**Kick-off: 400 W AC servo motor with holding brake**

Builders of small gantries and pick-and-place machines want a motor for vertical axes that holds its load when power fails. We make motors and drives on our own tooled lines and plan 50,000 a year. Two limits: we have no clean room, and final assembly is at hand stations with small presses.

**Performance**
- 1.27 N m up to 3000 rpm, 3.82 N m peak, 5000 rpm top speed.
- Our 220 V drive gives 2.6 A continuous and 7.8 A peak, 24 V ±10 % for the brake and 5 V for the encoder.
- Without power the brake holds at least 1.3 N m.
- Encoder: absolute within a turn, 17 bits, over an RS-485 pair.
- Shaft loads: 196 N across, 18.5 mm ahead of the mounting face, and 68 N along. Bearings last 20,000 h at 3000 rpm.

**Must fit**
- Flange 60 mm square, four M5 on a 70 mm circle, pilot 50 h7 x 3 mm. Cap screws go in from behind.
- Shaft 14 h6, 30 mm long, with a 5 x 5 x 20 key centred at 18.5 mm and an M4 end thread.
- The drive's cables: a six-way power connector of 4.2 mm pitch, and a nine-way Mini-Universal MATE-N-LOK 172161-1. Both lie in a dry duct, so the motor needs leads of at least 200 mm.

**Limits**
- At most 140 mm behind the mounting face; nothing but leads more than 45 mm from the axis.
- At most 1.8 kg.

**Surroundings**
- 40 °C air, bolted to an aluminium plate of 250 x 250 x 6 mm. Winding temperature within class F.
- Gearbox oil at the flange, splashes and dust on the body.

**Cost**
- Factory cost of 50 euros at full volume. Spend on tools where that takes out machining or hand work.

The designer's answer:

**What the 60 mm face leaves for the motor**

The M5 screws sit 35 mm from the axis and go in from behind, so the body needs a channel at each corner. A cap head is 8.5 mm across. With a waist of 61 mm in the channels, 35 - 30.5 = 4.5 mm is left for a head radius of 4.25 mm. A plain square body would block the screws. A plain round one would leave no flats for the outlets and no metal for the body screws. I take four flats, 40 mm wide, joined by that waist.

Inside goes a stator of 56 mm, which leaves a 2 mm wall at the flats. With a 31 mm bore and a 40 mm stack, peak torque asks for a shear in the air gap of 3.82 / (2π x 0.01525² x 0.04) = 65 kPa. Rated torque asks for 22 kPa. That is hard work for a motor this small, so magnets and copper get the space first.

**Twelve teeth and ten poles**

Twelve slots with eight poles are the simpler choice, but their winding factor is 0.866 against 0.933. The same torque would need a stack of about 43 mm, with more copper and magnet. Twelve and ten also cog sixty times a turn, in steps of 6°. Two rows of magnets offset by 3° cancel most of that.

Each tooth carries 60 turns of 0.475 mm wire, four coils in series per phase. I estimate 3.9 N m at 7.8 A with hot magnets, and 1.33 N m at 2.4 A. At 21 mV/rpm per phase, 5000 rpm gives 0.021 x 5000 x 1.73 = 182 V between phases, under the drive's 220 V.

The twenty NdFeB magnets are bonded between ribs on the rotor sheets. At 5000 rpm each pulls outward with 0.0027 x 0.01375 x 524² = 10 N, which the bond carries easily. A glass wrap backs it up and leaves 0.35 mm to the stator.

**Getting the heat out**

The wire runs at 2.4 / 0.177 = 13.6 A/mm². The copper loses 3 x 2.4² x 2.5 = 43 W cold and about 60 W hot. Little can be added to that, so the iron must run cool. At 3000 rpm its field alternates at 250 Hz. Eddy loss goes with the square of sheet thickness, so 0.5 mm sheet would double it against 0.35 mm. The stator is 114 stamped sheets of M270-35A. The rotor's flux stands still, so cheap DC01 of 0.5 mm serves there.

The stator is shrunk into the housing for heat flow, 0.09 mm tight. Aluminium outgrows steel by 56 x 11e-6 x 80 = 0.05 mm at 100 °C, which leaves 0.04 mm. A pin in a notch takes the torque if the fit slackens.

**Housing and shields**

A die-cast housing would need draft along 86 mm and thicker walls. An extrusion of 6063 brings flats and channels for nothing, is sawn to length, and has all its bores turned in one chucking. The shields carry bearing seats, recesses and bosses that would be long milling jobs. At 50,000 a year and 50 euros they are die-cast in A380, and only fits, joint faces, grooves and holes are machined. Their spigots are 0.01 mm under the housing's bores, because the air gap can't stand an off-centre rotor.

**Shaft and bearings**

The cross load acts 28 mm ahead of the front bearing's middle, and the bearings are 96.2 mm apart. The front one sees 196 x (96.2 + 28) / 96.2 = 253 N, the rear one 57 N. A 6202 in front is fixed both ways, by a shoulder and retainer outside and a collar and circlip inside. A 6900 behind floats on a wave washer of about 30 N, so heat can lengthen the housing freely.

With 68 N and the preload both pulling forward, the front bearing's equivalent load is about 0.56 x 253 + 2 x 98 = 340 N. At a rating of 7.8 kN that gives (7800 / 340)³ = 12,000 million turns, or 67,000 h.

**A brake that shuts by itself**

A permanent-magnet brake opens only within a band of voltage, and its magnet would sit beside a hot stator. I choose springs. Nine of them, 17 N each, clamp a disc at a mean radius of 19.5 mm: 153 x 0.3 x 2 x 0.0195 = 1.8 N m. At a friction of 0.25 it is still 1.5 N m.

The brake sits between stator and rear bearing. Outside that bearing, the encoder's magnet would ride on a long overhang. The disc slides on a square hub, and three ground spacers set a gap of 0.13 to 0.15 mm. At 115 °C and 21.6 V I estimate a pull of 255 N. The springs need 153 + 9 x 3.4 x 0.15 = 158 N.

**An encoder without a clean room**

An optical disc gives fine resolution but must be fitted free of dust. A magnet on the shaft's end, read by a chip on a round board, doesn't mind dust and costs less. The magnet's face is 2.4 mm from the board, of which the chip takes about half. The brake coil's stray field is the price, so a steel screen lies between them.

**Leads and joints**

Plugs between the leads and the windings would ease repair. But the connection ring and the brake's fixed plate are only 4.0 mm apart. There is length to spare for headers, yet they would add contacts in the hottest part of the motor, and cost. So the phase cores pass a window in the housing and are soldered into the connection ring. The brake's wires meet in two sleeved splices inside the power outlet. Each outlet is moulded in PBT-GF30, squeezes a rubber gasket by a quarter, and grips its lead between ribs. The lip seal faces outward against gearbox oil, and four O-rings close the body.

**Order of assembly and service**

The wound stator drops into the hot housing. The rotor, complete with front shield, stands on its output end, and the housing is guided down over it. The phase cores are soldered from the open rear end. Then the rear shield with brake and bearing is pressed on, with two pins to bring the brake's wires under the window. Splices, power outlet, encoder, cover and encoder outlet follow.

The encoder can be reached by taking off its outlet and cover. To take out the brake, its two splices must be opened.

**Check against the brief**

- Rated torque at 2.6 A: 1.33 N m at 2.4 A estimated; to be tested.
- Peak torque: 3.9 N m estimated against 3.82, a margin of 2 %; to be tested. If it falls short, each millimetre of stack adds 2.5 %, and 16 mm of length is free.
- 5000 rpm: the voltage allows it without load; torque there is to be tested.
- Brake: 1.5 N m at low friction, against 1.3; friction and release at 21.6 V to be tested.
- Encoder: chips of this kind with 21 bits are sold; accuracy beside the brake to be tested. Sensor chip and RS-485 driver aren't in the model yet and must be placed on the board.
- Shaft loads: met; bending in the circlip's groove is 196 x 22.5 / 287 = 15 MPa, or about 60 with a notch factor of 4, and C45 stands about 250. The 68 N puts 68 / 16 = 4 MPa on the groove's wall.
- Bearing life: met for fatigue, at 67,000 h against 20,000; grease life near 100 °C to be tested.
- Mounting face, shaft, key and end thread: met, with four 5.5 mm holes on a 70 mm circle, pilot 49.975 to 50 x 3 mm, shaft 13.989 to 14 x 30 mm, key 5 x 5 x 20 at 18.5 mm, and M4. A shaft widened to 15 mm for the seal would miss 14 h6 over its first 4 mm, so the seal runs on the 14 mm itself and is only 3 mm wide. The step to 15 mm starts 0.1 mm behind the seal's back. That leaves 1.4 mm of metal ahead of the circlip's groove, and 1.2 mm at the groove's bottom, three times its depth of 0.35 mm. A thin sleeve covers the keyway while the lip slides over it. No shoulder stops a hub, so the manual asks for 1 mm between hub and pilot. A normal M5 washer, 10 mm across, doesn't fit in the channels.
- Connectors and leads: met, with six ways at 4.2 mm, a 172169-1 that mates with the 172161-1, and 300 and 260 mm against 200.
- Length 124 mm of 140, under 42 mm of 45 from the axis even at the outlets' corners, mass 1.6 kg of 1.8: met.
- Class F: winding estimated at 124 °C against 155, housing at 102 °C; to be tested. That is the limit for NBR, and the shaft seal's lip rubs and runs hotter still, so shaft seal, O-rings, outlet gaskets and grommets are of FKM, which costs more. A housing this hot also burns a hand, so the motor bears a hot-surface label on its side, and its manual calls for a vented guard on the machine wherever hands can reach the motor; the guard's effect on cooling is to be tested.
- Oil, splashes and dust: to be tested. The plugs are unsealed and rely on the dry duct.
- Shrink fit: a stator at its lower limit keeps almost no grip when hot, and then relies on the pin. How warm its winding gets must be worked out before release; if too warm, the sheets' lower limit must rise.
- Cost: not costed; piece prices, tools and station times have to be added up against the 50 euros. Extruded housing, cast shields, sintered brake parts, magnetic encoder and soldered joints serve it.
- No clean room, hand stations: served by the magnetic encoder and by pins and spigots that place the groups.

design.py (build123d, millimetres) builds the pieces and their assembly, and ends with product, the parts list, where each made piece names the folder of its shop programs. Its other words: bodies: what moves as one, the first standing still; joins: how the copies of a body hold; joints: a tree, each at 0 in the pose drawn; after: joints that move first; loose: taken away before the rest moves; stops: copies that meet at the end of a range; springs: their two ends; cables: drawn only; order: each copy with the way it comes from, and how far; show: about six seconds of the product at work; stands: false if it is held, hung or bolted down; mounted: what a wall, door or bench holds; in_place: wound, tied or threaded where it sits; yearly: how many are made in a year; spec: the ratings, loads, sizes and flows of such a product; drives: what moves each axis; tools: tool points with their payload; tolerances: datums, sizes and fits that matter, by piece. Part 1 of 3:

FILE: design.py
"""AC servo motor, 400 W, 60 mm frame: 12 slots, 10 poles, spring-applied brake, magnetic encoder."""

from math import atan2, copysign, cos, degrees, hypot, radians, sin, tan

from build123d import *


# A piece's z runs along the shaft and its y points up. Stations are counted from the mounting face.

# Flange and shaft end: the trade's standard 60 mm servo face (four M5 on a circle of 70, pilot 50 h7, shaft 14 h6 x 30)
FRAME, FLANGE_T, FLANGE_R = 60, 7.5, 5
MOUNT_PCD, MOUNT_D = 70, 5.5
PILOT_D, PILOT_H = 49.99, 3
SHAFT_D, SHAFT_OUT = 13.995, 30
KEY_W, KEY_L, KEYWAY_DEPTH, KEY_Z, KEY_GRIP = 5, 20, 3, 18.5, 0.02  # DIN 6885 form A, keyway P9
END_THREAD, END_THREAD_L = 4, 15
AXIS_H = FRAME / 2

# Body: four flats, with a channel at each corner for an M5 screw and its key
FLAT, WAIST_D, EDGE_R = 40, 61, 1.2
HOUSING_FRONT, HOUSING_REAR, COVER_FRONT, BACK = -9, -95, -99, -124
HOUSING_L = HOUSING_FRONT - HOUSING_REAR
TIE_U, TIE_V = 27, 17  # the body screws stand round like a pinwheel
TIE_R, TIE_ANGLE = hypot(TIE_U, TIE_V), degrees(atan2(TIE_V, TIE_U))
TIES = [TIE_ANGLE + 90 * k for k in range(4)]
COVER_TIES = [90 - a for a in TIES]
NOTCH_R, FRONT_NOTCH, TIE_THREAD_L = 3.1, 3.8, 8.5
CLEAR = {2: 2.4, 2.5: 2.9, 3: 3.4}
PITCH = {2: 0.4, 2.5: 0.45, 3: 0.5, 4: 0.7}
STOCK, LEAD_IN, SLIP = 0.5, 0.5, 0.05  # machining stock, chamfer, play of the seal carrier's spigot
SHIELD_PLAY = 0.01  # the shields' spigots, js6 in bores of H6, centre the rotor in the stator
CAST_DRAFT, CORE_DRAFT, MOULD_DRAFT, CAST_R = 1.5, 3, 1, 0.6
GATE_SINK = 0.5  # depth of the flat that takes a gate's vestige
CORD, GROOVE_W, GROOVE_DEPTH = 1, 1.3, 0.8  # O-rings are squeezed by a fifth

# Front shield, seal and fixed bearing
RECESS_D, RECESS_FLOOR = 48, -2.5
FRONT_BORE, FRONT_GROOVE = 53, -11.3
FRONT_BEARING, FRONT_BEARING_Z = (15, 35, 11), -4  # 6202
FRONT_END = FRONT_BEARING_Z - FRONT_BEARING[2]
SHIELD_END = FRONT_END + 0.15  # the outer ring stands proud, so that the retainer clamps it
CLIP_D, CLIP_T, CLIP_GROOVE_W = 14.3, 1, 1.1  # DIN 471 for a shaft of 15
SEAT_PLAY, SEAT_GRIP = 0.01, 0.01  # bearing seats H6 and k5
WEB_HOLE = 30
CARRIER_D, CARRIER_T, CARRIER_BOSS_D, CARRIER_H = 47, 1.5, 38.5, 4.9
CARRIER_SPIGOT, CARRIER_LIP_D, SEAL_FLOOR, CLIP_ROOM = 1.3, 18, 4.1, 1.5  # the seal's bore opens in a cone round the turning circlip
CARRIER_RING, CARRIER_GROOVE_W = 32, 1.5
SEAL = (14, 22, 3)  # its lip faces outward, against a gearbox's oil
SEAL_SCREW_R, SEAL_SCREWS, SEAL_THREAD_L = 21, (90, 210, 330), 5.3
RETAINER_SCREWS, RETAINER_THREAD_L, COUNTERSINK_D = (30, 150, 270), 6.7, 5.7
RETAINER_T, RETAINER_ID, RETAINER_D, RETAINER_EAR_R = 2, 31, 41, 3.6

# Stator: 60 turns of 0.475 wire a tooth, four coils a phase, in star: 2.5 ohms, 21 mV/rpm; with the magnets at 100 C, 1.33 N m at 2.4 A and 3.9 at 7.8 A
SLOTS, STATOR_D, STATOR_BORE, SHRINK_FIT = 12, 56, 31, 0.09  # 0.04 of the fit is left at 100 C
STACK, STACK_FRONT = 40, -25
STATOR_SHEET, STATOR_SHEET_COUNT = 0.35, 114  # with their coats they fill the stack's length
STACK_REAR = STACK_FRONT - STACK
RELIEF_D, RELIEF_FRONT = 55, -16.5  # the housing's bore round the front insulator
TOOTH_W, TIP_W, TIP_BACK, SLOT_FLOOR, SLOT_R = 4, 6.1, 16.4, 25.2, 0.45
HALF_SLOT = 180 / SLOTS
PEG_R, PEG_HOLE, PEGS = 26.5, 1.1, (30, 150, 270)
PIN_D, PIN_L, PIN_X = 2, 4, STACK_REAR + 1.7  # the pin guides the stack into the hot housing and takes its torque
PIN_NOTCH, NOTCH_FLOOR, PIN_FUNNEL = 2.1, 26.7, 5.2
LINER_T, FLAP_END, NEEDLE_GAP = 0.2, 20, 1.6  # beside the needle's lane a coil side has 21 mm2, room for 72 turns
WEDGE_HEAD, WEDGE_PLAY, FIN_T, FIN_H = 0.85, 0.03, NEEDLE_GAP - 2 * LINER_T, 8.4
INSULATOR_T, INSULATOR_H, INSULATOR_D, COIL_FLANGE_H = 2.5, 6.8, 54.7, 2  # the insulator's thickness is the creepage path from the end turns to the iron
LINER_L = STACK + 2 * INSULATOR_T
TAIL_R, TAIL_ANGLE, TAIL_D, TAIL_HOLE = 17.8, 7.5, 0.5, 0.8
RING_Z, RING_T, RING_D, RING_ID = STACK_REAR - INSULATOR_H, 1.2, 54, 26

# Rotor: two rows of ten crowned magnets, offset against cogging
POLES, ROW_OFFSET = 10, 3
SHEET = 0.5
SHEETS = round(STACK / SHEET)
ROTOR_D, CORE_D, CORE_BORE, CORE_GRIP = 30, 25, 16, 0.04
TAB_W, TAB_R, TAB_PLAY = 3, 6.8, 0.1  # each sheet's tab runs in a groove of the shaft
MAGNET_EDGE, RIB_W, RIB_H, GLUE = 2.2, 0.8, 0.8, 0.02
BALANCE_T, BALANCE_D, BALANCE_HOLE, BALANCE_R, WRAP_T = 2, 29, 2, 11.3, 0.15
COLLAR_D, COLLAR_REAR = 19, STACK_FRONT + BALANCE_T
SEAL_TRACK_END, NECK_D = RECESS_FLOOR + SEAL_FLOOR - SEAL[2] - 0.1, 11.8  # the shaft end's 14 h6 runs on to just behind the seal

# Brake: nine springs of 17 N on two faces at 19.5 mm hold 1.8 N m; at 115 C and 21.6 V the coil pulls 255 N, and lifts them up to a gap of 0.24
BRAKE_D, BRAKE_BORE, BRAKE_R, BRAKE_FRONT = 52, 13, 23.25, -77
PLATE_T, PLATE_ID, PLATE_D, ARMATURE_T, BRAKE_GAP = 2.5, 32, 54.5, 3, 0.15
DISC_D, DISC_T, DISC_FACE_ID, DISC_RELIEF, DISC_BOSS_D, DISC_L, DISC_DRAFT = 42, 2.5, 36, 0.3, 28, 6, 0.5
ARMATURE_Z = BRAKE_FRONT - PLATE_T - DISC_T
POLE_FACE = ARMATURE_Z - ARMATURE_T - BRAKE_GAP
BRAKE_SINK = 7  # into the rear shield
BRAKE_BACK = HOUSING_REAR - BRAKE_SINK
BRAKE_BODY_L = POLE_FACE - BRAKE_BACK
SPACER_D, SPACER_ID, SPACER_R = 4, 2.7, 23.5
SPACER_L = BRAKE_FRONT - PLATE_T - POLE_FACE  # picked from grades 0.02 apart to suit disc and armature, for a gap of 0.13 to 0.15
POCKET_ID, POCKET_D, POCKET_DEPTH = 26, 41, 13.2
LEAD_SLOT, LEAD_X, LEAD_Y = 4, -6, 23.3  # the way of the coil's leads to the housing's window
BOBBIN_T, BOBBIN_L, BOBBIN_D = 0.8, 12.7, 40.5
SPRING_D, SPRING_WIRE, SPRING_COILS, SPRING_L, SPRING_FREE, SPRING_HOLE = 3.5, 0.6, 16, 13, 18, 3.7
SPRINGS, SPACERS, BRAKE_SCREWS = tuple(range(5, 360, 40)), (25, 145, 265), (65, 185, 305)
BRAKE_THREAD_L = 7
HUB_AF, HUB_R, HUB_L, HUB_BORE, HUB_Z, HUB_SLIP, HUB_PLAY, HUB_LEAD_IN = 18, 3, 9, 12, -72, 0.02, 0.1, 0.8
SET_SCREW_Z, SET_SCREW_L = 6, 5
HUB_KEY_W, HUB_KEY_L, HUB_KEY_Z, HUB_KEYWAY_DEPTH, HUB_KEY_ROOM = 4, 8, HUB_Z - 4.4, 2.5, 1.8  # DIN 6885 form A
HUB_KEY_PLAY = 0.12  # the hub's keyway is left as sintered; the set screw keeps the hub from rocking in it
TAB_GROOVE = (COLLAR_REAR - 0.4, HUB_Z - TAB_W)  # open toward the hub

# The power lead's phase cores pass the housing's window and are soldered into the connection ring; the brake's leads come up through it to two splices
PHASE_X, PHASE_Y, PHASE_PITCH, PHASE_HOLE, STRAND_D = -3.4, 21.3, 4.5, 1.2, 0.9
PHASE_BENDS, EARTH_BEND, BRAKE_BEND = (5.2, 5.5, 4.5), 2, 3.2
SPLICE_D, SPLICE_L, SPLICE_WALL, SPLICE_MOUTH = 2.5, 8, 0.25, 2.5
SPLICES, SPLICE_Y, CORE_SWING = ((-75.1, 6.7), (-75.4, 3.5)), 0.3, -4.6  # station and height of each splice in the outlet; its core swings aside to turn into it

# Rear shield and floating bearing; its sizes are counted from its front face
REAR_T = HOUSING_REAR - COVER_FRONT
REAR_BORE, REAR_SPIGOT_L, REAR_GROOVE = 56.5, 4.5, 2.8
COVER_SPIGOT_D, COVER_SPIGOT_L, COVER_GROOVE = 54.8, 7.5, -8.4
COVER_CORD, COVER_GROOVE_W, COVER_GROOVE_D = 1.5, 2, 52.7  # a thicker cord against the moulded bore
REAR_WEB = -REAR_T - COVER_SPIGOT_L
SHIELD_PIN, BRAKE_PIN_ANGLE, DOWEL_L, DOWEL_HOLE, DOWEL_DEPTH = (13, 27.8), 225, 6, 2.2, 4  # two pins bring the brake's leads under the window
REAR_BEARING, REAR_BEARING_Z = (10, 22, 6), BRAKE_BACK - 0.7  # 6900; the rings' undersize and play open the wave washer's room to its working height
REAR_SEAT_L, REAR_BOSS_D, REAR_BOSS_L, REAR_HOLE = 14.5, 28, 16, 13
ENCODER_PILOT_D, ENCODER_PILOT_L = 16, 2
SHAFT_END = REAR_BEARING_Z - REAR_BEARING[2]
WAVE_GAP, WAVE_RIMS = SHAFT_END - (HOUSING_REAR - REAR_SEAT_L), (8.6, 10.8)

# Encoder: a magnet on the shaft's end, magnetised across, 1.2 mm from the sensor and 1.4 when warm
MAGNET_D, MAGNET_T, HOLDER_AF, HOLDER_HEX_L, HOLDER_L, HOLDER_STUD, HOLDER_SLIP = 6, 2.5, 8, 3, 4, 8, 0.02
HOLDER_PILOT_D, HOLDER_PILOT_L, HOLDER_NECK, HOLDER_RELIEF, TAIL_THREAD_L = 5, 1.5, 3, 1.5, 9
SCREEN_Z, SCREEN_T, SCREEN_D, SCREEN_HOLE = HOUSING_REAR - REAR_BOSS_L, 0.8, 44, ENCODER_PILOT_D + 0.2
POST_R, POSTS, POST_H, POST_THREAD_L = 17, (30, 150, 270), 3.3, 5.6
BOARD_D, BOARD_T, BOARD_Z, BOARD_HOLE = 41, 1.6, SCREEN_Z - SCREEN_T - POST_H, 2.2
SOCKET, SOCKET_Y = (8.25, 4.1, 4.25), 10  # JST GH, four ways
BOARD_TURN = -120  # the cores reach the socket in a loop, which lets the cover come off

# Cover
COVER_L, COVER_BORE, COVER_FLOOR = COVER_FRONT - BACK, 55.3, 2.2
COVER_NOTCH_FRONT, COVER_NOTCH_REAR = 4.5, 4
PAD_TOP, PAD_HOLE, PAD_PILOT, PAD_PILOT_L = 30.4, 8, 1.8, 6.4
PAD_RIB_W, PAD_RIB_FLOOR = 5.5, 1.5  # the ribs that take the outlet's tapping screws are 2.5 d wide

# Outlets, in the product's axes
OUTLET_WALL, OUTLET_DRAFT, DOOR_DRAFT, GROMMET_L = 1.5, 3, 4, 3
GASKET_T, FOOT_H, FOOT_WALL = 1.6, 1.2, 0.85  # an outlet stands on two feet and squeezes its gasket by a quarter
GRIP_T, GRIP = 2, 0.84  # two ribs pinch the lead to this share of its width
CRIMP_L, CRIMP_T, CRIMP_FLANGE = 2.2, 0.5, 0.6  # a ring crimped on the jacket bears on the ribs against a pull
POWER_X, POWER_SIZE, POWER_H, POWER_SEAT, POWER_SCREW = -68, 21, 9.5, 6, (-1, 7.4)
POWER_D, POWER_AXIS, POWER_DOOR_R, POWER_BOSS_R = 5.5, 4.5, 3.5, 3.9
WINDOW_X, WINDOW, WINDOW_R = -74.9, (4.2, 17.4), 1.5
LINING_T, LINING_L = 0.8, 2.7  # the gasket's collar keeps the wires off the window's edges
EARTH_X, EARTH_TURN, LUG_T, LUG_L, LUG_H, STAR_T = -68.7, 35, 0.8, 4.1, 2.4, 0.4
SIGNAL_X, SIGNAL_SIZE, SIGNAL_CORNER, SIGNAL_H = -115, (16, 20), 7, 8.6
SIGNAL_SEAT, SIGNAL_SCREW = 6.1, (5.2, -7.2)
SIGNAL_D, SIGNAL_AXIS, SIGNAL_DOOR_R, SIGNAL_BOSS_R = 4, 4, 2.9, 3.4
POWER_SCREWS = [(POWER_SCREW[0], side * POWER_SCREW[1]) for side in (-1, 1)]
SIGNAL_SCREWS = [(side * SIGNAL_SCREW[0], side * SIGNAL_SCREW[1]) for side in (1, -1)]
POWER_DOOR = Plane((POWER_SIZE / 2, 0, 0), x_dir=(0, 1, 0), z_dir=(1, 0, 0))
SIGNAL_DOOR = Plane(((SIGNAL_SIZE[0] - SIGNAL_CORNER) / 2, (SIGNAL_SIZE[1] - SIGNAL_CORNER) / 2, 0), x_dir=(-1, 1, 0), z_dir=(1, 1, 0))

# Transport cap; its closed end is 0.2 tight on the shaft
CAP_WALL, CAP_BORE, CAP_FLANGE_D, CAP_FLANGE_T, CAP_RIDGE, CAP_TAPER = 0.85, 14.3, 27, 1.2, 13.4, 0.27

# Hot-surface label, on the housing's side away from the leads
LABEL_SIZE, LABEL_T, LABEL_X = 25, 0.15, -52

# Plugs and back shell; a plug's z runs from its rear face to its nose
SIGNAL_PITCH, POWER_PITCH = 4.14, 4.2  # the encoder's is a Mini-Universal MATE-N-LOK 172169-1, which mates with the cap 172161-1 of the drive's lead
PLUG_BODY_L, PLUG_NOSE_L, PLUG_RIM, PLUG_RIM_T = 10.5, 7.5, 0.6, 1.2
SQUARE_TUBES = (0, 2, 4, 6)  # the others are rounded, so that a plug enters one way only
SIGNAL_PLUG_W = 3 * SIGNAL_PITCH + 1.5
SHELL_W, SHELL_H, SHELL_L, SHELL_HEAD, SHELL_NECK, SHELL_NECK_H, SHELL_LIP = 17.6, 8.9, 20, 5.5, 7.5, 4.5, 1.2
SHELL_SCREW, SHELL_POCKET, SHELL_PILOT = (4.1, 3.5), 2.4, 1.7


def polar(r, angle):
    return r * cos(radians(angle)), r * sin(radians(angle))


def around(r, angles):
    """Places on a circle, each turned to face outward."""
    return Locations(*[Location(polar(r, a), a) for a in angles])


def outline_through(corners, plane=Plane.XY):
    """A closed outline; a third number rounds that corner."""
    with BuildSketch(plane) as outline:
        Polygon(*[c[:2] for c in corners], align=None)
        for x, y, radius in (c for c in corners if len(c) == 3):
            fillet(outline.vertices().sort_by_distance((x, y, 0))[0], radius)
    return outline.sketch


def half_section(*corners):
    """The outline (radius, z) of a round piece."""
    return outline_through(corners, Plane.XZ)


def ring_section(inner_d, outer_d, z0, z1):
    return half_section((inner_d / 2, z0), (outer_d / 2, z0), (outer_d / 2, z1), (inner_d / 2, z1))


def edges_at(part, z, inner=0, outer=FRAME):
    """The edges that lie flat at that height, between two radii."""
    return part.edges().filter_by(lambda e: all(abs(p.Z - z) < 0.01 and inner <= hypot(p.X, p.Y) <= outer for p in e.positions([0, 0.5, 1])))


def tap_hole(size, thread_l):
    """A blind tapped hole, downward from the place: the thread, and the drill's lead below it."""
    core, depth = (size - PITCH[size]) / 2, thread_l + 3 * PITCH[size]
    with BuildPart() as hole:
        revolve(half_section((0, 0), (size / 2, 0), (size / 2, -thread_l), (core, -thread_l), (core, -depth), (0, -depth - core * tan(radians(20)))), Axis.Z)
    return hole.part


def body_outline(z=0):
    """The body's section."""
    with BuildSketch(Plane.XY.offset(z)) as outline:
        Circle(WAIST_D / 2)
        Rectangle(FRAME, FRAME, mode=Mode.INTERSECT)
        Rectangle(FRAME, FLAT)
        Rectangle(FLAT, FRAME)
        fillet(outline.vertices(), EDGE_R)
    return outline.sketch


def screw_notches(angles, z):
    """Room for a screw's head at the edge of each flat, open to the flat and to the channel."""
    with BuildSketch(Plane.XY.offset(z)) as notches:
        for x, y in (polar(TIE_R, a) for a in angles):
            with Locations((x + copysign(3, x), y + copysign(3, y))):
                RectangleRounded(2 * NOTCH_R + 6, 2 * NOTCH_R + 6, NOTCH_R)
    return notches.sketch


# ---------------------------------------------------------------- front end

def front_shield_casting():
    spigot, seat, end = FRONT_BORE / 2 + STOCK, FRONT_BEARING[1] / 2 - STOCK, SHIELD_END - STOCK
    web, rim, pocket = FRONT_BEARING_Z - STOCK, PILOT_H + STOCK, RECESS_FLOOR - 2.8
    with BuildPart() as casting:
        with BuildSketch(Plane.XY.offset(-FLANGE_T)):
            RectangleRounded(FRAME, FRAME, FLANGE_R)
        extrude(amount=FLANGE_T + STOCK, taper=CAST_DRAFT)
        extrude(body_outline(-FLANGE_T), amount=HOUSING_FRONT - STOCK + FLANGE_T, taper=CORE_DRAFT)
        revolve(half_section((0, rim), (PILOT_D / 2 + STOCK, rim), (PILOT_D / 2 + STOCK + 0.2, STOCK, 0.8), (spigot + 0.2, STOCK), (spigot + 0.2, HOUSING_FRONT), (spigot, end), (0, end)), Axis.Z)
        # recess for the seal carrier, hole for the shaft, bearing seat
        revolve(half_section((0, rim), (RECESS_D / 2 + 0.05, rim), (RECESS_D / 2 - 0.3, RECESS_FLOOR, 0.2), (WEB_HOLE / 2 - STOCK, RECESS_FLOOR), (WEB_HOLE / 2 - STOCK - 0.2, web),
                             (seat - 0.35, web, 0.8), (seat + 0.15, end), (0, end)), Axis.Z, mode=Mode.SUBTRACT)
        # six cored pockets between hub and spigot; the screws run in the ribs between them
        with BuildSketch(Plane.XY.offset(end)) as pockets:
            Circle(spigot - 2.5)
            Circle(seat + 2.9, mode=Mode.SUBTRACT)
            with around(SEAL_SCREW_R, SEAL_SCREWS + RETAINER_SCREWS):
                Rectangle(10, 6, mode=Mode.SUBTRACT)
            fillet(pockets.vertices(), 1.6)
        extrude(amount=pocket - end, taper=CORE_DRAFT, mode=Mode.SUBTRACT)
        fillet(edges_at(casting, pocket), 0.8)
        fillet(edges_at(casting, HOUSING_FRONT - STOCK, outer=spigot + 0.5), CAST_R)
        # lightening pockets in the thick corners, behind the housing's face
        with BuildSketch(Plane.XY.offset(HOUSING_FRONT - STOCK)):
            with PolarLocations(0, 4):
                with Locations((TIE_U, 3 - TIE_V)):
                    SlotCenterToCenter(6, 3, rotation=90)
                with Locations((TIE_U, TIE_V - 6)):
                    Circle(1.5)
        extrude(amount=4.5, taper=CORE_DRAFT + 1, mode=Mode.SUBTRACT)
        with BuildSketch(Plane.XY.offset(STOCK)):
            for k, angle in enumerate(TIES):
                with Locations(Location(polar(TIE_R, angle), 90 * k) * Pos(3, 0)):
                    SlotCenterToCenter(6, 2 * NOTCH_R + 0.2)
        extrude(amount=-FRONT_NOTCH - STOCK, taper=CORE_DRAFT, mode=Mode.SUBTRACT)
        with Locations((0, 0, -FLANGE_T)), PolarLocations(MOUNT_PCD / 2, 4, 45):
            Cone(MOUNT_D / 2 - 0.75, MOUNT_D / 2 - 0.3, FLANGE_T + STOCK, align=(Align.CENTER, Align.CENTER, Align.MIN), mode=Mode.SUBTRACT)
    return casting.part


def make_front_shield():
    pilot, spigot, seat = PILOT_D / 2, (FRONT_BORE - SHIELD_PLAY) / 2, (FRONT_BEARING[1] + SEAT_PLAY) / 2
    with BuildPart() as shield:
        add(front_shield_casting())
        # mounting face and pilot
        revolve(half_section((45, 0), (pilot, 0), (pilot, PILOT_H - 0.3), (pilot - 0.3, PILOT_H), (0, PILOT_H), (0, 5), (45, 5)), Axis.Z, mode=Mode.SUBTRACT)
        # housing face, spigot, bearing seat and the seal carrier's pilot
        revolve(half_section((45, HOUSING_FRONT), (spigot, HOUSING_FRONT), (spigot, SHIELD_END + LEAD_IN), (spigot - LEAD_IN, SHIELD_END), (seat + LEAD_IN, SHIELD_END), (seat, SHIELD_END + LEAD_IN),
                             (seat, FRONT_BEARING_Z), (WEB_HOLE / 2, FRONT_BEARING_Z), (WEB_HOLE / 2, 0), (0, 0), (0, SHIELD_END - 2), (45, SHIELD_END - 2)), Axis.Z, mode=Mode.SUBTRACT)
        revolve(ring_section(FRONT_BORE - 2 * GROOVE_DEPTH, FRAME, FRONT_GROOVE - GROOVE_W, FRONT_GROOVE), Axis.Z, mode=Mode.SUBTRACT)
        with PolarLocations(MOUNT_PCD / 2, 4, 45):
            CounterSinkHole(MOUNT_D / 2, MOUNT_D / 2 + 0.25, counter_sink_angle=90)
        with around(TIE_R, TIES):
            Hole(CLEAR[3] / 2)
        # blind, so that no hole leads from outside into the motor
        with Locations((0, 0, RECESS_FLOOR)), around(SEAL_SCREW_R, SEAL_SCREWS):
            add(tap_hole(2.5, SEAL_THREAD_L), mode=Mode.SUBTRACT)
        with around(SEAL_SCREW_R, RETAINER_SCREWS), Locations(Location((0, 0, SHIELD_END), (180, 0, 0))):
            add(tap_hole(2.5, RETAINER_THREAD_L), mode=Mode.SUBTRACT)
    return shield.part


def seal_carrier_casting():
    rim, boss, spigot, seat = CARRIER_D / 2 + STOCK, CARRIER_BOSS_D / 2, WEB_HOLE / 2 + STOCK, SEAL[1] / 2 - STOCK
    end, floor = -CARRIER_SPIGOT - STOCK, SEAL_FLOOR - STOCK
    with BuildPart() as casting:
        revolve(half_section((CARRIER_LIP_D / 2 + 0.1, CARRIER_H), (boss - 0.1, CARRIER_H, 0.5), (boss + 0.1, CARRIER_T, 0.8), (rim - 0.1, CARRIER_T), (rim, -STOCK),
                             (spigot + 0.1, -STOCK), (spigot, end), (seat + 0.1, end), (seat - 0.25, floor, 0.8), (CARRIER_LIP_D / 2, floor)), Axis.Z)
        with Locations((0, 0, CARRIER_T)), around(SEAL_SCREW_R, SEAL_SCREWS):
            Cone(2.9, 3.15, CARRIER_H - CARRIER_T, align=(Align.CENTER, Align.CENTER, Align.MIN), mode=Mode.SUBTRACT)
    return casting.part


def make_seal_carrier():
    rim, spigot, seat = CARRIER_D / 2, (WEB_HOLE - SLIP) / 2, SEAL[1] / 2
    end, floor = -CARRIER_SPIGOT, SEAL_FLOOR
    with BuildPart() as carrier:
        add(seal_carrier_casting())
        revolve(half_section((30, CARRIER_H), (rim, CARRIER_H), (rim, 0), (spigot, 0), (spigot, end + 0.3), (spigot - 0.3, end), (seat + CLIP_ROOM, end), (seat, end + CLIP_ROOM),
                             (seat, floor), (0, floor), (0, -3), (30, -3)), Axis.Z, mode=Mode.SUBTRACT)
        revolve(ring_section(CARRIER_RING + CORD - CARRIER_GROOVE_W, CARRIER_RING + CORD + CARRIER_GROOVE_W, 0, GROOVE_DEPTH), Axis.Z, mode=Mode.SUBTRACT)
        with around(SEAL_SCREW_R, SEAL_SCREWS):
            Hole(CLEAR[2.5] / 2)
    return carrier.part


def make_shaft_seal():
    lip, case, width = SEAL[0] / 2 - 0.2, SEAL[1] / 2 + 0.05, SEAL[2]
    with BuildPart() as seal:
        revolve(half_section((case, width), (case, 0.4), (case - 0.4, 0), (case - 1.2, 0), (case - 1.2, width - 1.3), (lip + 1.7, width - 1.3), (lip + 1.9, 0.8),
                             (lip + 0.7, 0.8), (lip, 1.5), (lip + 0.8, width - 1.2), (lip + 0.4, width)), Axis.Z)
    return seal.part


def retainer_outline():
    with BuildSketch() as outline:
        Circle(RETAINER_D / 2)
        with around(SEAL_SCREW_R, RETAINER_SCREWS):
            Circle(RETAINER_EAR_R)
        fillet(outline.vertices().filter_by(lambda v: abs(v.Y) > 1), 3)
    return outline.sketch


def make_bearing_retainer():
    with BuildPart() as retainer:
        extrude(retainer_outline(), amount=RETAINER_T)
        Hole(RETAINER_ID / 2)
        with Locations((0, 0, RETAINER_T)), around(SEAL_SCREW_R, RETAINER_SCREWS):
            CounterSinkHole(CLEAR[2.5] / 2, COUNTERSINK_D / 2, counter_sink_angle=90)
    return retainer.part


def make_circlip():
    with BuildPart() as clip:
        with BuildSketch():
            with Locations((0, -0.5)):
                Circle(CLIP_D / 2 + 1.7)
            with Locations((0, CLIP_D / 2 + 1.3)):
                RectangleRounded(8, 4, 1)
                with GridLocations(4.6, 0, 2, 1):
                    Circle(0.85, mode=Mode.SUBTRACT)
                Rectangle(1.2, 6, mode=Mode.SUBTRACT)
            Circle(CLIP_D / 2, mode=Mode.SUBTRACT)
        extrude(amount=CLIP_T)
    return clip.part


# ---------------------------------------------------------------- housing and stator

def housing_bores():
    """Radius and z from the rear end: pilot, stator seat, shoulder, relief and the start of the front pilot."""
    rear, seat, relief = REAR_BORE / 2, STATOR_D / 2, RELIEF_D / 2
    step, shoulder, neck = REAR_SPIGOT_L + 0.5 - HOUSING_L, STACK_FRONT - HOUSING_FRONT, RELIEF_FRONT - HOUSING_FRONT
    return [(rear + LEAD_IN, -HOUSING_L), (rear, LEAD_IN - HOUSING_L), (rear, step), (seat, step + 1), (seat, shoulder), (relief, shoulder), (relief, neck - 1), (FRONT_BORE / 2, neck)]


def make_housing():
    with BuildPart() as housing:
        extrude(body_outline(), amount=-HOUSING_L)
        revolve(half_section((0, -HOUSING_L), *housing_bores(), (FRONT_BORE / 2, -LEAD_IN), (FRONT_BORE / 2 + LEAD_IN, 0), (0, 0)), Axis.Z, mode=Mode.SUBTRACT)
        with around(TIE_R, TIES):
            add(tap_hole(3, TIE_THREAD_L), mode=Mode.SUBTRACT)
        with around(TIE_R, TIES + COVER_TIES), Locations(Location((0, 0, -HOUSING_L), (180, 0, 0))):
            add(tap_hole(3, TIE_THREAD_L), mode=Mode.SUBTRACT)
        with Locations(Location((*SHIELD_PIN, -HOUSING_L), (180, 0, 0))):
            Hole(DOWEL_HOLE / 2, DOWEL_DEPTH)
        # under the power outlet: window for the wires, two screws, earth screw, stator pin
        with BuildSketch(Plane((0, AXIS_H, -HOUSING_FRONT), x_dir=(0, 0, 1), z_dir=(0, 1, 0))):
            with Locations((WINDOW_X, 0)):
                RectangleRounded(*WINDOW, WINDOW_R)
            with Locations(*[(POWER_X + x, y) for x, y in POWER_SCREWS]):
                Circle(2.5 / 2)
            with Locations((EARTH_X, 0)):
                Circle(3 / 2)
            with Locations((PIN_X, 0)):
                Circle(PIN_D / 2)
        extrude(amount=-8, mode=Mode.SUBTRACT)
    return housing.part


def in_slot(u, v):
    """A point given along and across a tooth, as it lies in the slot on +x."""
    turned = Vector(u, v).rotate(Axis.Z, -HALF_SLOT)
    return turned.X, turned.Y


def lane_edge(u, lane):
    """How far from the tooth's middle a lane of that width down the slot begins."""
    return u * tan(radians(HALF_SLOT)) - lane / 2 / cos(radians(HALF_SLOT))


def slot_outline(mouth, inset=0):
    """One slot, centred on +x: from its mouth along one tooth's tip, flank and floor, round to the next tooth."""
    flank, tip, floor, corner = TOOTH_W / 2 + inset, TIP_BACK + inset, SLOT_FLOOR - inset, SLOT_R - inset
    side = [*mouth, (*in_slot(tip, flank), corner), (*in_slot(floor, flank), corner)]
    return [*side, (floor / cos(radians(HALF_SLOT)), 0, corner), *[(x, -y, *r) for x, y, *r in reversed(side)]]


def slot_punch():
    """The slot with its mouth, a dovetail that narrows toward the bore."""
    return slot_outline([in_slot(u, TIP_W / 2) for u in (STATOR_BORE / 2 - 1, TIP_BACK)])


def stator_outline():
    with BuildSketch() as outline:
        Circle((STATOR_D + SHRINK_FIT) / 2)
        with Locations((0, NOTCH_FLOOR)):
            RectangleRounded(PIN_NOTCH, PIN_L, 0.2, align=(Align.CENTER, Align.MIN), mode=Mode.SUBTRACT)
    return outline.sketch


def make_stator_sheet():
    # one ring, needle wound; the strip comes with an insulating C-5 coat
    slot = outline_through(slot_punch())
    with BuildPart() as sheet:
        with BuildSketch():
            add(stator_outline())
            Circle(STATOR_BORE / 2, mode=Mode.SUBTRACT)
            with PolarLocations(0, SLOTS, HALF_SLOT):
                add(slot, mode=Mode.SUBTRACT)
            with around(PEG_R, PEGS):
                Circle(PEG_HOLE / 2, mode=Mode.SUBTRACT)
        extrude(amount=STATOR_SHEET)
    return sheet.part


def make_slot_liner():
    """It runs on through both insulators; its two flaps are folded back round the coils, 3 mm along the wedge."""
    outside, inside = (slot_outline([(FLAP_END, -FIN_T / 2 - t), in_slot(TIP_BACK + t, lane_edge(TIP_BACK + t, FIN_T + 2 * t))], t) for t in (0, LINER_T))
    with BuildPart() as liner:
        extrude(outline_through([*outside, *reversed(inside)]), amount=LINER_L, dir=(0, 0, 1))
    return liner.part


def make_slot_wedge():
    """Its head shuts the slot's mouth, and its fin parts the two coils; z points away from the shaft."""
    lean, end = tan(radians(HALF_SLOT)), LINER_L / 2
    head, root = -in_slot(TIP_BACK, TIP_W / 2)[1] - WEDGE_PLAY, FIN_T / 2
    side = [(head - WEDGE_HEAD * lean, -WEDGE_HEAD), (head, 0), (root, (head - root) * lean), (root - FIN_H * tan(radians(MOULD_DRAFT)), FIN_H)]
    with BuildPart() as wedge:
        extrude(outline_through([*side, *[(-y, z) for y, z in reversed(side)]], Plane.YZ), amount=end, both=True)
        with BuildSketch(Plane.XZ):  # the fin's ends slope, and fold the flaps as it is pushed in
            Polygon((-end, -WEDGE_HEAD), (end, -WEDGE_HEAD), (end, 0), (end - 2, FIN_H), (2 - end, FIN_H), (-end, 0), align=None)
        extrude(amount=head, both=True, mode=Mode.INTERSECT)
    return wedge.part


def make_insulator():
    slot = outline_through(slot_punch())
    with BuildPart() as insulator:
        with BuildSketch():
            Circle(INSULATOR_D / 2)
            with Locations((INSULATOR_D / 2, 0)):  # a flat keeps the gate's vestige off the housing
                Rectangle(2 * GATE_SINK, INSULATOR_D, mode=Mode.SUBTRACT)
        extrude(amount=INSULATOR_H, taper=MOULD_DRAFT)
        with BuildSketch(Plane.XY.offset(INSULATOR_H)):  # the wall that is left carries the connection ring
            RegularPolygon(SLOT_FLOOR + 0.2, SLOTS, major_radius=False, rotation=HALF_SLOT)
        extrude(amount=INSULATOR_T - INSULATOR_H, taper=MOULD_DRAFT, mode=Mode.SUBTRACT)
        with BuildSketch(), PolarLocations(0, SLOTS, HALF_SLOT):
            add(slot)
        extrude(amount=INSULATOR_T, mode=Mode.SUBTRACT)
        # a funnel leads the stator pin into the sheets' notch
        for z, width, floor in ((0, PIN_NOTCH, NOTCH_FLOOR), (INSULATOR_H, PIN_FUNNEL, NOTCH_FLOOR - 0.15)):
            with BuildSketch(Plane.XY.offset(z)), Locations((0, floor)):
                Rectangle(width, PIN_L, align=(Align.CENTER, Align.MIN))
        loft(mode=Mode.SUBTRACT)
        with BuildSketch(Plane.XY.offset(INSULATOR_T)):  # a flange on each tooth keeps its coil out of the bore
            with PolarLocations(TIP_BACK - 0.7, SLOTS):
                Rectangle(1.4, TIP_W - 0.3)
        extrude(amount=COIL_FLANGE_H)
        Cone(STATOR_BORE / 2, STATOR_BORE / 2 + 0.05, INSULATOR_T + COIL_FLANGE_H, align=(Align.CENTER, Align.CENTER, Align.MIN), mode=Mode.SUBTRACT)
        with BuildSketch():
            with around(PEG_R, PEGS):
                Circle(PEG_HOLE / 2 - 0.05)
        extrude(amount=-1.5)
    return insulator.part


def make_coil():
    """The winding of the tooth on +x, with both its ends standing up through the connection ring."""
    window = TOOTH_W + 2 * LINER_T
    with BuildPart() as coil:
        for u in (TIP_BACK + LINER_T, SLOT_FLOOR - LINER_T):
            build = lane_edge(u, NEEDLE_GAP) - window / 2
            with BuildSketch(Plane.YZ.offset(u)):
                RectangleRounded(window + 2 * build, LINER_L + 2 * build, build + 0.6)
        loft(ruled=True)
        with BuildSketch(Plane.XY.offset(-LINER_L / 2 - 1)):
            with around(TAIL_R, (-TAIL_ANGLE, TAIL_ANGLE)):
                Circle(TAIL_D / 2)
        extrude(amount=INSULATOR_T - INSULATOR_H - RING_T + 0.4)
        Box(STATOR_D, window, LINER_L, mode=Mode.SUBTRACT)
    return coil.part


def phase_holes():
    """Where U, V and W enter the connection ring."""
    return [(PHASE_X + k * PHASE_PITCH, PHASE_Y) for k in (-1, 0, 1)]


def make_connection_ring():
    with BuildPart() as ring:
        with BuildSketch():
            Circle(RING_D / 2)
            Circle(RING_ID / 2, mode=Mode.SUBTRACT)
            with PolarLocations(TAIL_R, 2 * SLOTS, TAIL_ANGLE):
                Circle(TAIL_HOLE / 2, mode=Mode.SUBTRACT)
            with Locations(*phase_holes()):
                Circle(PHASE_HOLE / 2, mode=Mode.SUBTRACT)
        extrude(amount=RING_T)
    return ring.part


# ---------------------------------------------------------------- rotor

def shaft_steps():
    """Diameter and rear end of each step, from the output end back."""
    return [(SHAFT_D, SEAL_TRACK_END), (FRONT_BEARING[0] + SEAT_GRIP, FRONT_END), (COLLAR_D, COLLAR_REAR), (CORE_BORE + CORE_GRIP, HUB_Z),
            (HUB_BORE - HUB_SLIP, HUB_Z - HUB_L - 2), (NECK_D, REAR_BEARING_Z), (REAR_BEARING[0] + SEAT_GRIP, SHAFT_END)]


def shaft_outline():
    """Radius and z along the shaft: a low step is a cone, which leads a bearing or hub on; a high one is a chamfered shoulder."""
    steps = shaft_steps()
    outline = [(SHAFT_D / 2 - LEAD_IN, SHAFT_OUT), (SHAFT_D / 2, SHAFT_OUT - LEAD_IN)]
    for (d, z), (next_d, _) in zip(steps, steps[1:]):
        low, high, way = min(d, next_d) / 2, max(d, next_d) / 2, 1 if next_d < d else -1
        edge = min(LEAD_IN, (high - low) / 4)
        rise = [(low, z), (high, z + 0.8 * way)] if high - low < 0.6 else [(low, z), (high - edge, z), (high, z + edge * way)]
        outline += rise[::-way]
    return [*outline, (steps[-1][0] / 2, SHAFT_END + LEAD_IN), (steps[-1][0] / 2 - LEAD_IN, SHAFT_END)]


def make_shaft():
    with BuildPart() as shaft:
        revolve(half_section((0, SHAFT_OUT), *shaft_outline(), (0, SHAFT_END)), Axis.Z)
        revolve(ring_section(CLIP_D, COLLAR_D, FRONT_BEARING_Z, FRONT_BEARING_Z + CLIP_GROOVE_W), Axis.Z, mode=Mode.SUBTRACT)
        with Locations((0, 0, SHAFT_OUT)):
            add(tap_hole(END_THREAD, END_THREAD_L), mode=Mode.SUBTRACT)
        with Locations(Location((0, 0, SHAFT_END), (180, 0, 0))):
            add(tap_hole(END_THREAD, TAIL_THREAD_L), mode=Mode.SUBTRACT)
            Hole(HOLDER_PILOT_D / 2, HOLDER_PILOT_L + 0.5)
        with BuildSketch(Plane((0, SHAFT_D / 2 - KEYWAY_DEPTH, KEY_Z), x_dir=(0, 0, 1), z_dir=(0, 1, 0))):
            SlotOverall(KEY_L, KEY_W - KEY_GRIP)
        with BuildSketch(Plane((0, TAB_R - 2 * TAB_PLAY, sum(TAB_GROOVE) / 2), x_dir=(0, 0, 1), z_dir=(0, 1, 0))):
            SlotOverall(TAB_GROOVE[0] - TAB_GROOVE[1], TAB_W + TAB_PLAY)
        with BuildSketch(Plane((0, HUB_BORE / 2 - HUB_KEYWAY_DEPTH, HUB_KEY_Z), x_dir=(0, 0, 1), z_dir=(0, 1, 0))):
            SlotOverall(HUB_KEY_L, HUB_KEY_W)
        extrude(amount=KEY_W, mode=Mode.SUBTRACT)
    return shaft.part


def make_key(width, length):
    with BuildPart() as key:
        with BuildSketch(Plane((0, 0, 0), x_dir=(0, 0, 1), z_dir=(0, 1, 0))):
            SlotOverall(length, width)
        extrude(amount=width)
    return key.part


def rotor_outline():
    """The ribs that place the magnets lie half the offset off the tab: the second row's sheets are turned over."""
    with BuildSketch() as outline:
        Circle(CORE_D / 2)
        with PolarLocations(CORE_D / 2, POLES, 180 / POLES + ROW_OFFSET / 2):
            Rectangle(2 * RIB_H, RIB_W)
    return outline.sketch


def rotor_bore_outline(stock=0):
    """The bore with its tab: punched with stock a side, then broached to H7 for the press fit."""
    with BuildSketch() as outline:
        Circle(CORE_BORE / 2 - stock)
        with Locations((0, TAB_R - stock)):
            RectangleRounded(TAB_W + 2 * stock, CORE_BORE, 0.3, align=(Align.CENTER, Align.MIN), mode=Mode.SUBTRACT)
    return outline.sketch


def make_rotor_sheet():
    # the magnets' flux stands still in the rotor, so phosphated sheet steel carries it
    with BuildPart() as sheet:
        extrude(rotor_outline(), amount=SHEET)
        extrude(rotor_bore_outline(), amount=SHEET, mode=Mode.SUBTRACT)
    return sheet.part


def make_magnet():
    seat = CORE_D / 2 + GLUE
    half = 180 / POLES - degrees((RIB_W / 2 + GLUE) / seat)
    with BuildPart() as magnet:
        with BuildSketch():
            with BuildLine():
                ThreePointArc(polar(seat, -half), (seat, 0), polar(seat, half))
                ThreePointArc(polar(seat + MAGNET_EDGE, -half), (ROTOR_D / 2, 0), polar(seat + MAGNET_EDGE, half))
                for side in (-half, half):
                    Line(polar(seat, side), polar(seat + MAGNET_EDGE, side))
            make_face()
        extrude(amount=STACK / 2)
    return magnet.part


def make_magnet_wrap():
    with BuildPart() as wrap:
        revolve(ring_section(ROTOR_D, ROTOR_D + 2 * WRAP_T, 0, STACK), Axis.Z)
    return wrap.part


def make_balance_ring():
    with BuildPart() as ring:
        revolve(ring_section(CORE_BORE, BALANCE_D, 0, BALANCE_T), Axis.Z)
        with PolarLocations(BALANCE_R, POLES):  # for balancing putty
            Hole(BALANCE_HOLE / 2)
    return ring.part


def make_bearing_ring(sizes, outer):
    bore, outside, width = sizes
    split_d = bore + 0.32 * (outside - bore)
    with BuildPart() as ring:
        revolve(ring_section(split_d + 0.4, outside, 0, width) if outer else ring_section(bore, split_d, 0, width), Axis.Z)
        chamfer(ring.edges().filter_by(GeomType.CIRCLE).group_by(SortBy.RADIUS)[-1 if outer else 0], 0.3)
    return ring.part


def make_wave_washer():
    """Three waves, 1.5 high when free; drawn pressed to 0.2 more than the gap in which they sit."""
    strip, swing = 0.3, (WAVE_GAP + 0.2 - 0.3) / 2
    with BuildPart() as washer:
        rims = [Edge.make_spline([(*polar(r, a), swing * (1 + cos(radians(3 * a))) - 0.1) for a in range(0, 360, 15)], periodic=True) for r in WAVE_RIMS]
        add(Solid.extrude(Face.make_surface_from_curves(*rims), Vector(0, 0, strip)))
    return washer.part


def cap_outline(wall, z):
    """The room for shaft and key, grown by a wall."""
    key, crest = KEY_W / 2 + CAP_TAPER + wall, CAP_RIDGE - CAP_WALL + wall
    shoulder = SHAFT_D / 2 - KEYWAY_DEPTH + KEY_W + 0.4 + 0.4 * wall
    with BuildSketch(Plane.XY.offset(z)) as outline:
        Polygon((key, 0), (key, shoulder), (key - 1.3, crest), (1.3 - key, crest), (-key, shoulder), (-key, 0), align=None)
        Circle(CAP_BORE / 2 + wall)
        fillet(outline.vertices().filter_by(lambda v: v.Y > shoulder - 0.1), 0.8 + wall)
        fillet(outline.vertices().filter_by(lambda v: 1 < v.Y < shoulder - 1.5), 1.4 - wall)
    return outline.sketch


def make_shaft_cap():
    depth = SHAFT_OUT - PILOT_H
    with BuildPart() as cap:
        loft([cap_outline(CAP_WALL, 0), cap_outline(CAP_WALL - CAP_TAPER, depth + CAP_WALL)], ruled=True)
        fillet(cap.edges().group_by(Axis.Z)[-1], 0.5)
        revolve(half_section((0, 0), (CAP_FLANGE_D / 2, 0), (CAP_FLANGE_D / 2 - 0.05, CAP_FLANGE_T), (0, CAP_FLANGE_T)), Axis.Z)
        loft([cap_outline(0, 0), cap_outline(-CAP_TAPER, depth)], ruled=True, mode=Mode.SUBTRACT)
        Cone(FRONT_BEARING[0] / 2 + 0.3, SHAFT_D / 2, CAP_FLANGE_T + 0.2, align=(Align.CENTER, Align.CENTER, Align.MIN), mode=Mode.SUBTRACT)  # leads the cap on
    return cap.part


# ---------------------------------------------------------------- brake

def brake_body_compact(stock=0):
    """As pressed, with stock on both faces; z = 0 is its back."""
    top = BRAKE_BODY_L + stock
    with BuildPart() as body:
        revolve(ring_section(BRAKE_BORE, BRAKE_D, -stock, top), Axis.Z)
        with BuildSketch(Plane.XY.offset(BRAKE_BODY_L - POCKET_DEPTH)):
            Circle(POCKET_D / 2)
            with Locations((LEAD_X, BRAKE_D / 2)):  # way out for the coil's leads
                Rectangle(LEAD_SLOT, BRAKE_D / 2)
            Circle(POCKET_ID / 2, mode=Mode.SUBTRACT)
        extrude(amount=top, mode=Mode.SUBTRACT)
    return body.part


def make_brake_body():
    with BuildPart() as body:
        add(brake_body_compact())
        chamfer(edges_at(body, 0, inner=POCKET_D / 2), LEAD_IN)
        with Locations((0, 0, BRAKE_BODY_L)):
            with around(BRAKE_R, SPRINGS):
                Hole(SPRING_HOLE / 2, SPRING_L - BRAKE_GAP)
            with around(SPACER_R, SPACERS):
                add(tap_hole(2.5, BRAKE_THREAD_L), mode=Mode.SUBTRACT)
        with around(BRAKE_R, BRAKE_SCREWS), Locations(Rot(180, 0, 0)):
            add(tap_hole(3, BRAKE_THREAD_L), mode=Mode.SUBTRACT)
        with around(BRAKE_R, [BRAKE_PIN_ANGLE]), Locations(Rot(180, 0, 0)):
            Hole(DOWEL_HOLE / 2, DOWEL_DEPTH)
    return body.part


def make_bobbin():
    bore, barrel, rim = POCKET_ID / 2 + 0.1, POCKET_ID / 2 + 0.1 + BOBBIN_T, BOBBIN_D / 2
    with BuildPart() as bobbin:
        revolve(half_section((bore - 0.05, 0), (rim, 0), (rim, BOBBIN_T), (barrel + 0.1, BOBBIN_T + 0.1), (barrel + 0.1, BOBBIN_L - BOBBIN_T - 0.1), (rim, BOBBIN_L - BOBBIN_T),
                             (rim, BOBBIN_L), (bore + 0.1, BOBBIN_L)), Axis.Z)
        with BuildSketch(), Locations((0, rim)):  # a flat keeps the gate's vestige off the pocket's wall
            Rectangle(BOBBIN_D, 2 * GATE_SINK)
        extrude(amount=BOBBIN_L, mode=Mode.SUBTRACT)
    return bobbin.part


def make_brake_coil():
    barrel, rim = POCKET_ID / 2 + 0.2 + BOBBIN_T, BOBBIN_D / 2
    with BuildPart() as coil:
        revolve(half_section((barrel, BOBBIN_T + 0.1), (rim, BOBBIN_T), (rim, BOBBIN_L - BOBBIN_T), (barrel, BOBBIN_L - BOBBIN_T - 0.1)), Axis.Z)
    return coil.part

def make_potting():
    with BuildPart() as resin:
        revolve(half_section((POCKET_ID / 2, BOBBIN_L), (BOBBIN_D / 2, BOBBIN_L), (BOBBIN_D / 2, 0), (POCKET_D / 2, 0), (POCKET_D / 2, POCKET_DEPTH - 0.2), (POCKET_ID / 2, POCKET_DEPTH - 0.2)), Axis.Z)
    return resin.part


def make_brake_spring():
    with BuildPart() as spring:
        revolve(ring_section(SPRING_D - 2 * SPRING_WIRE, SPRING_D, 0, SPRING_L), Axis.Z)
    return spring.part


def lead_notch():
    with BuildSketch() as notch:
        with Locations((LEAD_X, LEAD_Y + 3)):
            SlotCenterToCenter(6, LEAD_SLOT, rotation=90)
    return notch.sketch


def armature_outline():
    with BuildSketch() as outline:
        Circle(BRAKE_D / 2)
        with around(SPACER_R + 3, SPACERS):  # forks that slide on the spacers and take the torque
            SlotCenterToCenter(6, SPACER_D + 0.15, mode=Mode.SUBTRACT)
        add(lead_notch(), mode=Mode.SUBTRACT)
        fillet(outline.vertices().filter_by(lambda v: hypot(v.X, v.Y) > BRAKE_D / 2 - 0.1 and abs(v.Y) > 0.1), 1)
    return outline.sketch


def make_armature():
    with BuildPart() as armature:
        extrude(armature_outline(), amount=ARMATURE_T)
        Hole(BRAKE_BORE / 2)
    return armature.part


def make_spacer():
    with BuildPart() as spacer:
        revolve(ring_section(SPACER_ID, SPACER_D, 0, SPACER_L), Axis.Z)
    return spacer.part


def fixed_plate_outline():
    with BuildSketch() as outline:
        Circle(PLATE_D / 2)
        add(lead_notch(), mode=Mode.SUBTRACT)
        fillet(outline.vertices().filter_by(lambda v: hypot(v.X, v.Y) > PLATE_D / 2 - 0.1 and abs(v.Y) > 0.1), 1)
    return outline.sketch


def make_fixed_plate():
    with BuildPart() as plate:
        extrude(fixed_plate_outline(), amount=PLATE_T)
        Hole(PLATE_ID / 2)
        with Locations((0, 0, PLATE_T)), around(SPACER_R, SPACERS):
            CounterSinkHole(CLEAR[2.5] / 2, COUNTERSINK_D / 2, counter_sink_angle=90)
    return plate.part


def make_brake_splice():
    """Two wires enter side by side at z = 0; their twisted, soldered ends lie in a shrink sleeve that is closed at its tip."""
    sleeve, mouth = SPLICE_D / 2, SPLICE_D / 2 - SPLICE_WALL
    with BuildPart() as splice:
        revolve(half_section((mouth, 0), (sleeve, 0), (sleeve, SPLICE_L, mouth), (0, SPLICE_L), (0, SPLICE_MOUTH), (mouth, SPLICE_MOUTH)), Axis.Z)
    return splice.part


def hub_outline(play=0, z=0):
    with BuildSketch(Plane.XY.offset(z)) as outline:
        RectangleRounded(HUB_AF + play, HUB_AF + play, HUB_R + play / 2, rotation=45)
    return outline.sketch


def brake_disc_blank(stock=0):
    """As pressed, with stock on both friction faces; z = 0 is the face toward the armature."""
    rim, face, boss, web = DISC_D / 2, DISC_FACE_ID / 2, DISC_BOSS_D / 2, DISC_T - DISC_RELIEF
    mouth = HUB_PLAY + 2 * (DISC_L - DISC_RELIEF) * tan(radians(DISC_DRAFT))
    with BuildPart() as disc:
        revolve(half_section((0, DISC_RELIEF), (face, DISC_RELIEF), (face, -stock), (rim, -stock), (rim, DISC_T + stock), (face, DISC_T + stock), (face, web),
                             (boss, web, 0.8), (boss - 0.1, DISC_L), (0, DISC_L)), Axis.Z)
        extrude(hub_outline(mouth, DISC_L), amount=-DISC_L, taper=DISC_DRAFT, mode=Mode.SUBTRACT)
        chamfer(edges_at(disc, DISC_L, outer=boss - 1), HUB_LEAD_IN)
    return disc.part


def make_brake_disc():
    with BuildPart() as disc:
        add(brake_disc_blank())
    return disc.part


def hub_bore_outline(bore):
    with BuildSketch() as outline:
        Circle(bore / 2)
        RectangleRounded(HUB_KEY_W + HUB_KEY_PLAY, HUB_BORE / 2 + HUB_KEY_ROOM, 0.25, align=(Align.CENTER, Align.MIN))
    return outline.sketch


def brake_hub_compact(bore):
    with BuildPart() as hub:
        extrude(hub_outline(0, HUB_LEAD_IN), amount=HUB_L - HUB_LEAD_IN)
        extrude(hub_outline(-0.4, HUB_LEAD_IN), amount=-HUB_LEAD_IN, taper=45)  # the nose that finds the disc; a land spares the punch's edge
        extrude(hub_bore_outline(bore), amount=HUB_L, mode=Mode.SUBTRACT)
    return hub.part


def make_brake_hub():
    with BuildPart() as hub:
        add(brake_hub_compact(HUB_BORE))
        with BuildSketch(Plane.YZ), Locations((0, SET_SCREW_Z)):
            Circle(3 / 2)
        extrude(amount=HUB_AF, mode=Mode.SUBTRACT)
    return hub.part


# ---------------------------------------------------------------- rear end and encoder

def rear_shield_casting():
    ring, socket, seat = REAR_BORE / 2 + STOCK, BRAKE_D / 2 - STOCK, REAR_BEARING[1] / 2 - STOCK
    top, spigot, boss = REAR_SPIGOT_L + STOCK, COVER_SPIGOT_D / 2 + STOCK, -REAR_BOSS_L - STOCK
    pilot, hole, floor = ENCODER_PILOT_D / 2 + STOCK, REAR_HOLE / 2 - STOCK, STOCK - REAR_SEAT_L
    with BuildPart() as casting:
        extrude(body_outline(STOCK), amount=-REAR_T - 2 * STOCK, taper=CAST_DRAFT)
        revolve(half_section((0, top), (ring - 0.1, top), (ring + 0.15, 0), (spigot + 0.25, -REAR_T), (spigot - 0.15, REAR_WEB), (0, REAR_WEB)), Axis.Z)
        with BuildSketch(Plane.XY.offset(REAR_WEB)) as hub:  # bearing boss with three lugs for the encoder
            Circle(REAR_BOSS_D / 2)
            with around(POST_R - 3, POSTS):
                SlotCenterToCenter(6, 6)
            fillet(hub.vertices().filter_by(lambda v: abs(hypot(v.X, v.Y) - REAR_BOSS_D / 2) < 0.01 and abs(v.Y) > 0.1), 0.8)
        extrude(amount=boss - REAR_WEB, taper=2)
        with Locations((0, 0, boss)):
            Cone(pilot, pilot + 0.15, ENCODER_PILOT_L, align=(Align.CENTER, Align.CENTER, Align.MAX))
        for z, reach in ((STOCK, ring + 0.5), (-REAR_T - STOCK, spigot + 0.5), (REAR_WEB, POST_R + 3.5), (boss, pilot + 0.5)):
            fillet(edges_at(casting, z, outer=reach), CAST_R)
        revolve(half_section((0, top), (socket + 0.25, top), (socket - 0.35, STOCK - BRAKE_SINK, 0.8), (seat + 0.15, STOCK - BRAKE_SINK), (seat - 0.35, floor, 0.8), (hole + 0.15, floor),
                             (hole - 0.25, boss - ENCODER_PILOT_L), (0, boss - ENCODER_PILOT_L)), Axis.Z, mode=Mode.SUBTRACT)
    return casting.part


def make_rear_shield():
    spigot, socket, seat = (REAR_BORE - SHIELD_PLAY) / 2, (BRAKE_D + 0.1) / 2, (REAR_BEARING[1] + SEAT_PLAY) / 2
    ring, lip, pilot, end = COVER_SPIGOT_D / 2, REAR_WEB, ENCODER_PILOT_D / 2, -REAR_BOSS_L - ENCODER_PILOT_L
    with BuildPart() as shield:
        add(rear_shield_casting())
        # housing face, spigot, socket for the brake, bearing seat
        revolve(half_section((45, 0), (spigot, 0), (spigot, REAR_SPIGOT_L - LEAD_IN), (spigot - LEAD_IN, REAR_SPIGOT_L), (socket + LEAD_IN, REAR_SPIGOT_L), (socket, REAR_SPIGOT_L - LEAD_IN),
                             (socket, -BRAKE_SINK), (seat + LEAD_IN, -BRAKE_SINK), (seat, -BRAKE_SINK - LEAD_IN), (seat, -REAR_SEAT_L), (REAR_HOLE / 2, -REAR_SEAT_L),
                             (REAR_HOLE / 2, end - 2), (0, end - 2), (0, 7), (45, 7)), Axis.Z, mode=Mode.SUBTRACT)
        # cover face and spigot, encoder face and pilot
        revolve(half_section((45, -REAR_T), (ring, -REAR_T), (ring, lip + LEAD_IN), (ring - LEAD_IN, lip), (22, lip), (22, -REAR_BOSS_L), (pilot, -REAR_BOSS_L),
                             (pilot, end + 0.3), (pilot - 0.3, end), (0, end), (0, end - 2), (45, end - 2)), Axis.Z, mode=Mode.SUBTRACT)
        revolve(ring_section(REAR_BORE - 2 * GROOVE_DEPTH, FRAME, REAR_GROOVE - GROOVE_W, REAR_GROOVE), Axis.Z, mode=Mode.SUBTRACT)
        revolve(ring_section(COVER_GROOVE_D, FRAME, COVER_GROOVE - COVER_GROOVE_W, COVER_GROOVE), Axis.Z, mode=Mode.SUBTRACT)
        with around(TIE_R, TIES + COVER_TIES):
            Hole(CLEAR[3] / 2)
        with around(BRAKE_R, BRAKE_SCREWS):
            Hole(CLEAR[3] / 2)
        with Locations(SHIELD_PIN, polar(BRAKE_R, BRAKE_PIN_ANGLE)):
            Hole(PIN_D / 2)
        with around(POST_R, POSTS), Locations(Location((0, 0, -REAR_BOSS_L), (180, 0, 0))):
            add(tap_hole(2, POST_THREAD_L), mode=Mode.SUBTRACT)
    return shield.part


def make_magnet_holder():
    pilot, stud, neck, nose = (HOLDER_PILOT_D - HOLDER_SLIP) / 2, END_THREAD / 2, HOLDER_NECK / 2, HOLDER_AF / 2 - 0.2
    with BuildPart() as holder:
        with BuildSketch():
            RegularPolygon(HOLDER_AF / 2, 6, major_radius=False)
        extrude(amount=HOLDER_HEX_L)
        revolve(half_section((0, HOLDER_L), (nose - 0.3, HOLDER_L), (nose, HOLDER_L - 0.3), (nose, 0), (pilot, 0), (pilot, -HOLDER_PILOT_L), (neck, -HOLDER_PILOT_L),
                             (neck, -HOLDER_PILOT_L - HOLDER_RELIEF), (stud, -HOLDER_PILOT_L - HOLDER_RELIEF), (stud, LEAD_IN - HOLDER_STUD), (stud - LEAD_IN, -HOLDER_STUD), (0, -HOLDER_STUD)), Axis.Z)
        with Locations((0, 0, HOLDER_L)):
            Hole(MAGNET_D / 2 + 0.025, MAGNET_T)
    return holder.part


def make_sensor_magnet():
    with BuildPart() as magnet:
        Cylinder(MAGNET_D / 2, MAGNET_T, align=(Align.CENTER, Align.CENTER, Align.MIN))
        chamfer(magnet.edges().filter_by(GeomType.CIRCLE), 0.15)
    return magnet.part


def make_field_screen():
    """Soft steel that leads the brake's stray field past the sensor."""
    with BuildPart() as screen:
        revolve(ring_section(SCREEN_HOLE, SCREEN_D, 0, SCREEN_T), Axis.Z)
        with around(POST_R, POSTS):
            Hole(CLEAR[2] / 2)
    return screen.part


def make_board_carrier():
    bore, seat, floor = ENCODER_PILOT_D / 2 + 0.05, BOARD_D / 2 + 0.08, 1.4
    rim = POST_H + BOARD_T - 0.3
    with BuildPart() as carrier:
        revolve(half_section((bore, 0), (seat + 1.2, 0), (seat + 1.05, rim), (seat + 0.1, rim), (seat, POST_H), (seat - 0.6, POST_H), (seat - 0.7, floor, 0.6), (bore + 0.05, floor)), Axis.Z)
        with BuildSketch(Plane.XY.offset(floor)):
            with around(POST_R, POSTS):
                Circle(2.5)
                Rectangle(3.6, 5, align=(Align.MIN, Align.CENTER))
        extrude(amount=POST_H - floor, taper=MOULD_DRAFT)
        with around(POST_R, POSTS):
            Cone(CLEAR[2] / 2 - 0.05, CLEAR[2] / 2 + 0.03, POST_H, align=(Align.CENTER, Align.CENTER, Align.MIN), mode=Mode.SUBTRACT)
    return carrier.part


def make_encoder_board():
    with BuildPart() as board:
        Cylinder(BOARD_D / 2, BOARD_T, align=(Align.CENTER, Align.CENTER, Align.MIN))
        with around(POST_R, POSTS):
            Hole(BOARD_HOLE / 2)
    return board.part


def make_board_socket():
    with BuildPart() as socket:
        Box(*SOCKET, align=(Align.CENTER, Align.CENTER, Align.MIN))
        with Locations((0, 1, 2.1)):
            Box(6.25, SOCKET[1], 2.8, mode=Mode.SUBTRACT)
    return socket.part


def make_board_plug():
    with BuildPart() as plug:
        with Locations((0, 1 - SOCKET[1] / 2, 2.1)):
            Box(6.25, 5.7, 2.8, align=(Align.CENTER, Align.MIN, Align.CENTER))
        with Locations((0, SOCKET[1] / 2 + 1.4, 3.5)):  # latch
            Box(3, 2.4, 1, align=(Align.CENTER, Align.CENTER, Align.MIN))
    return plug.part
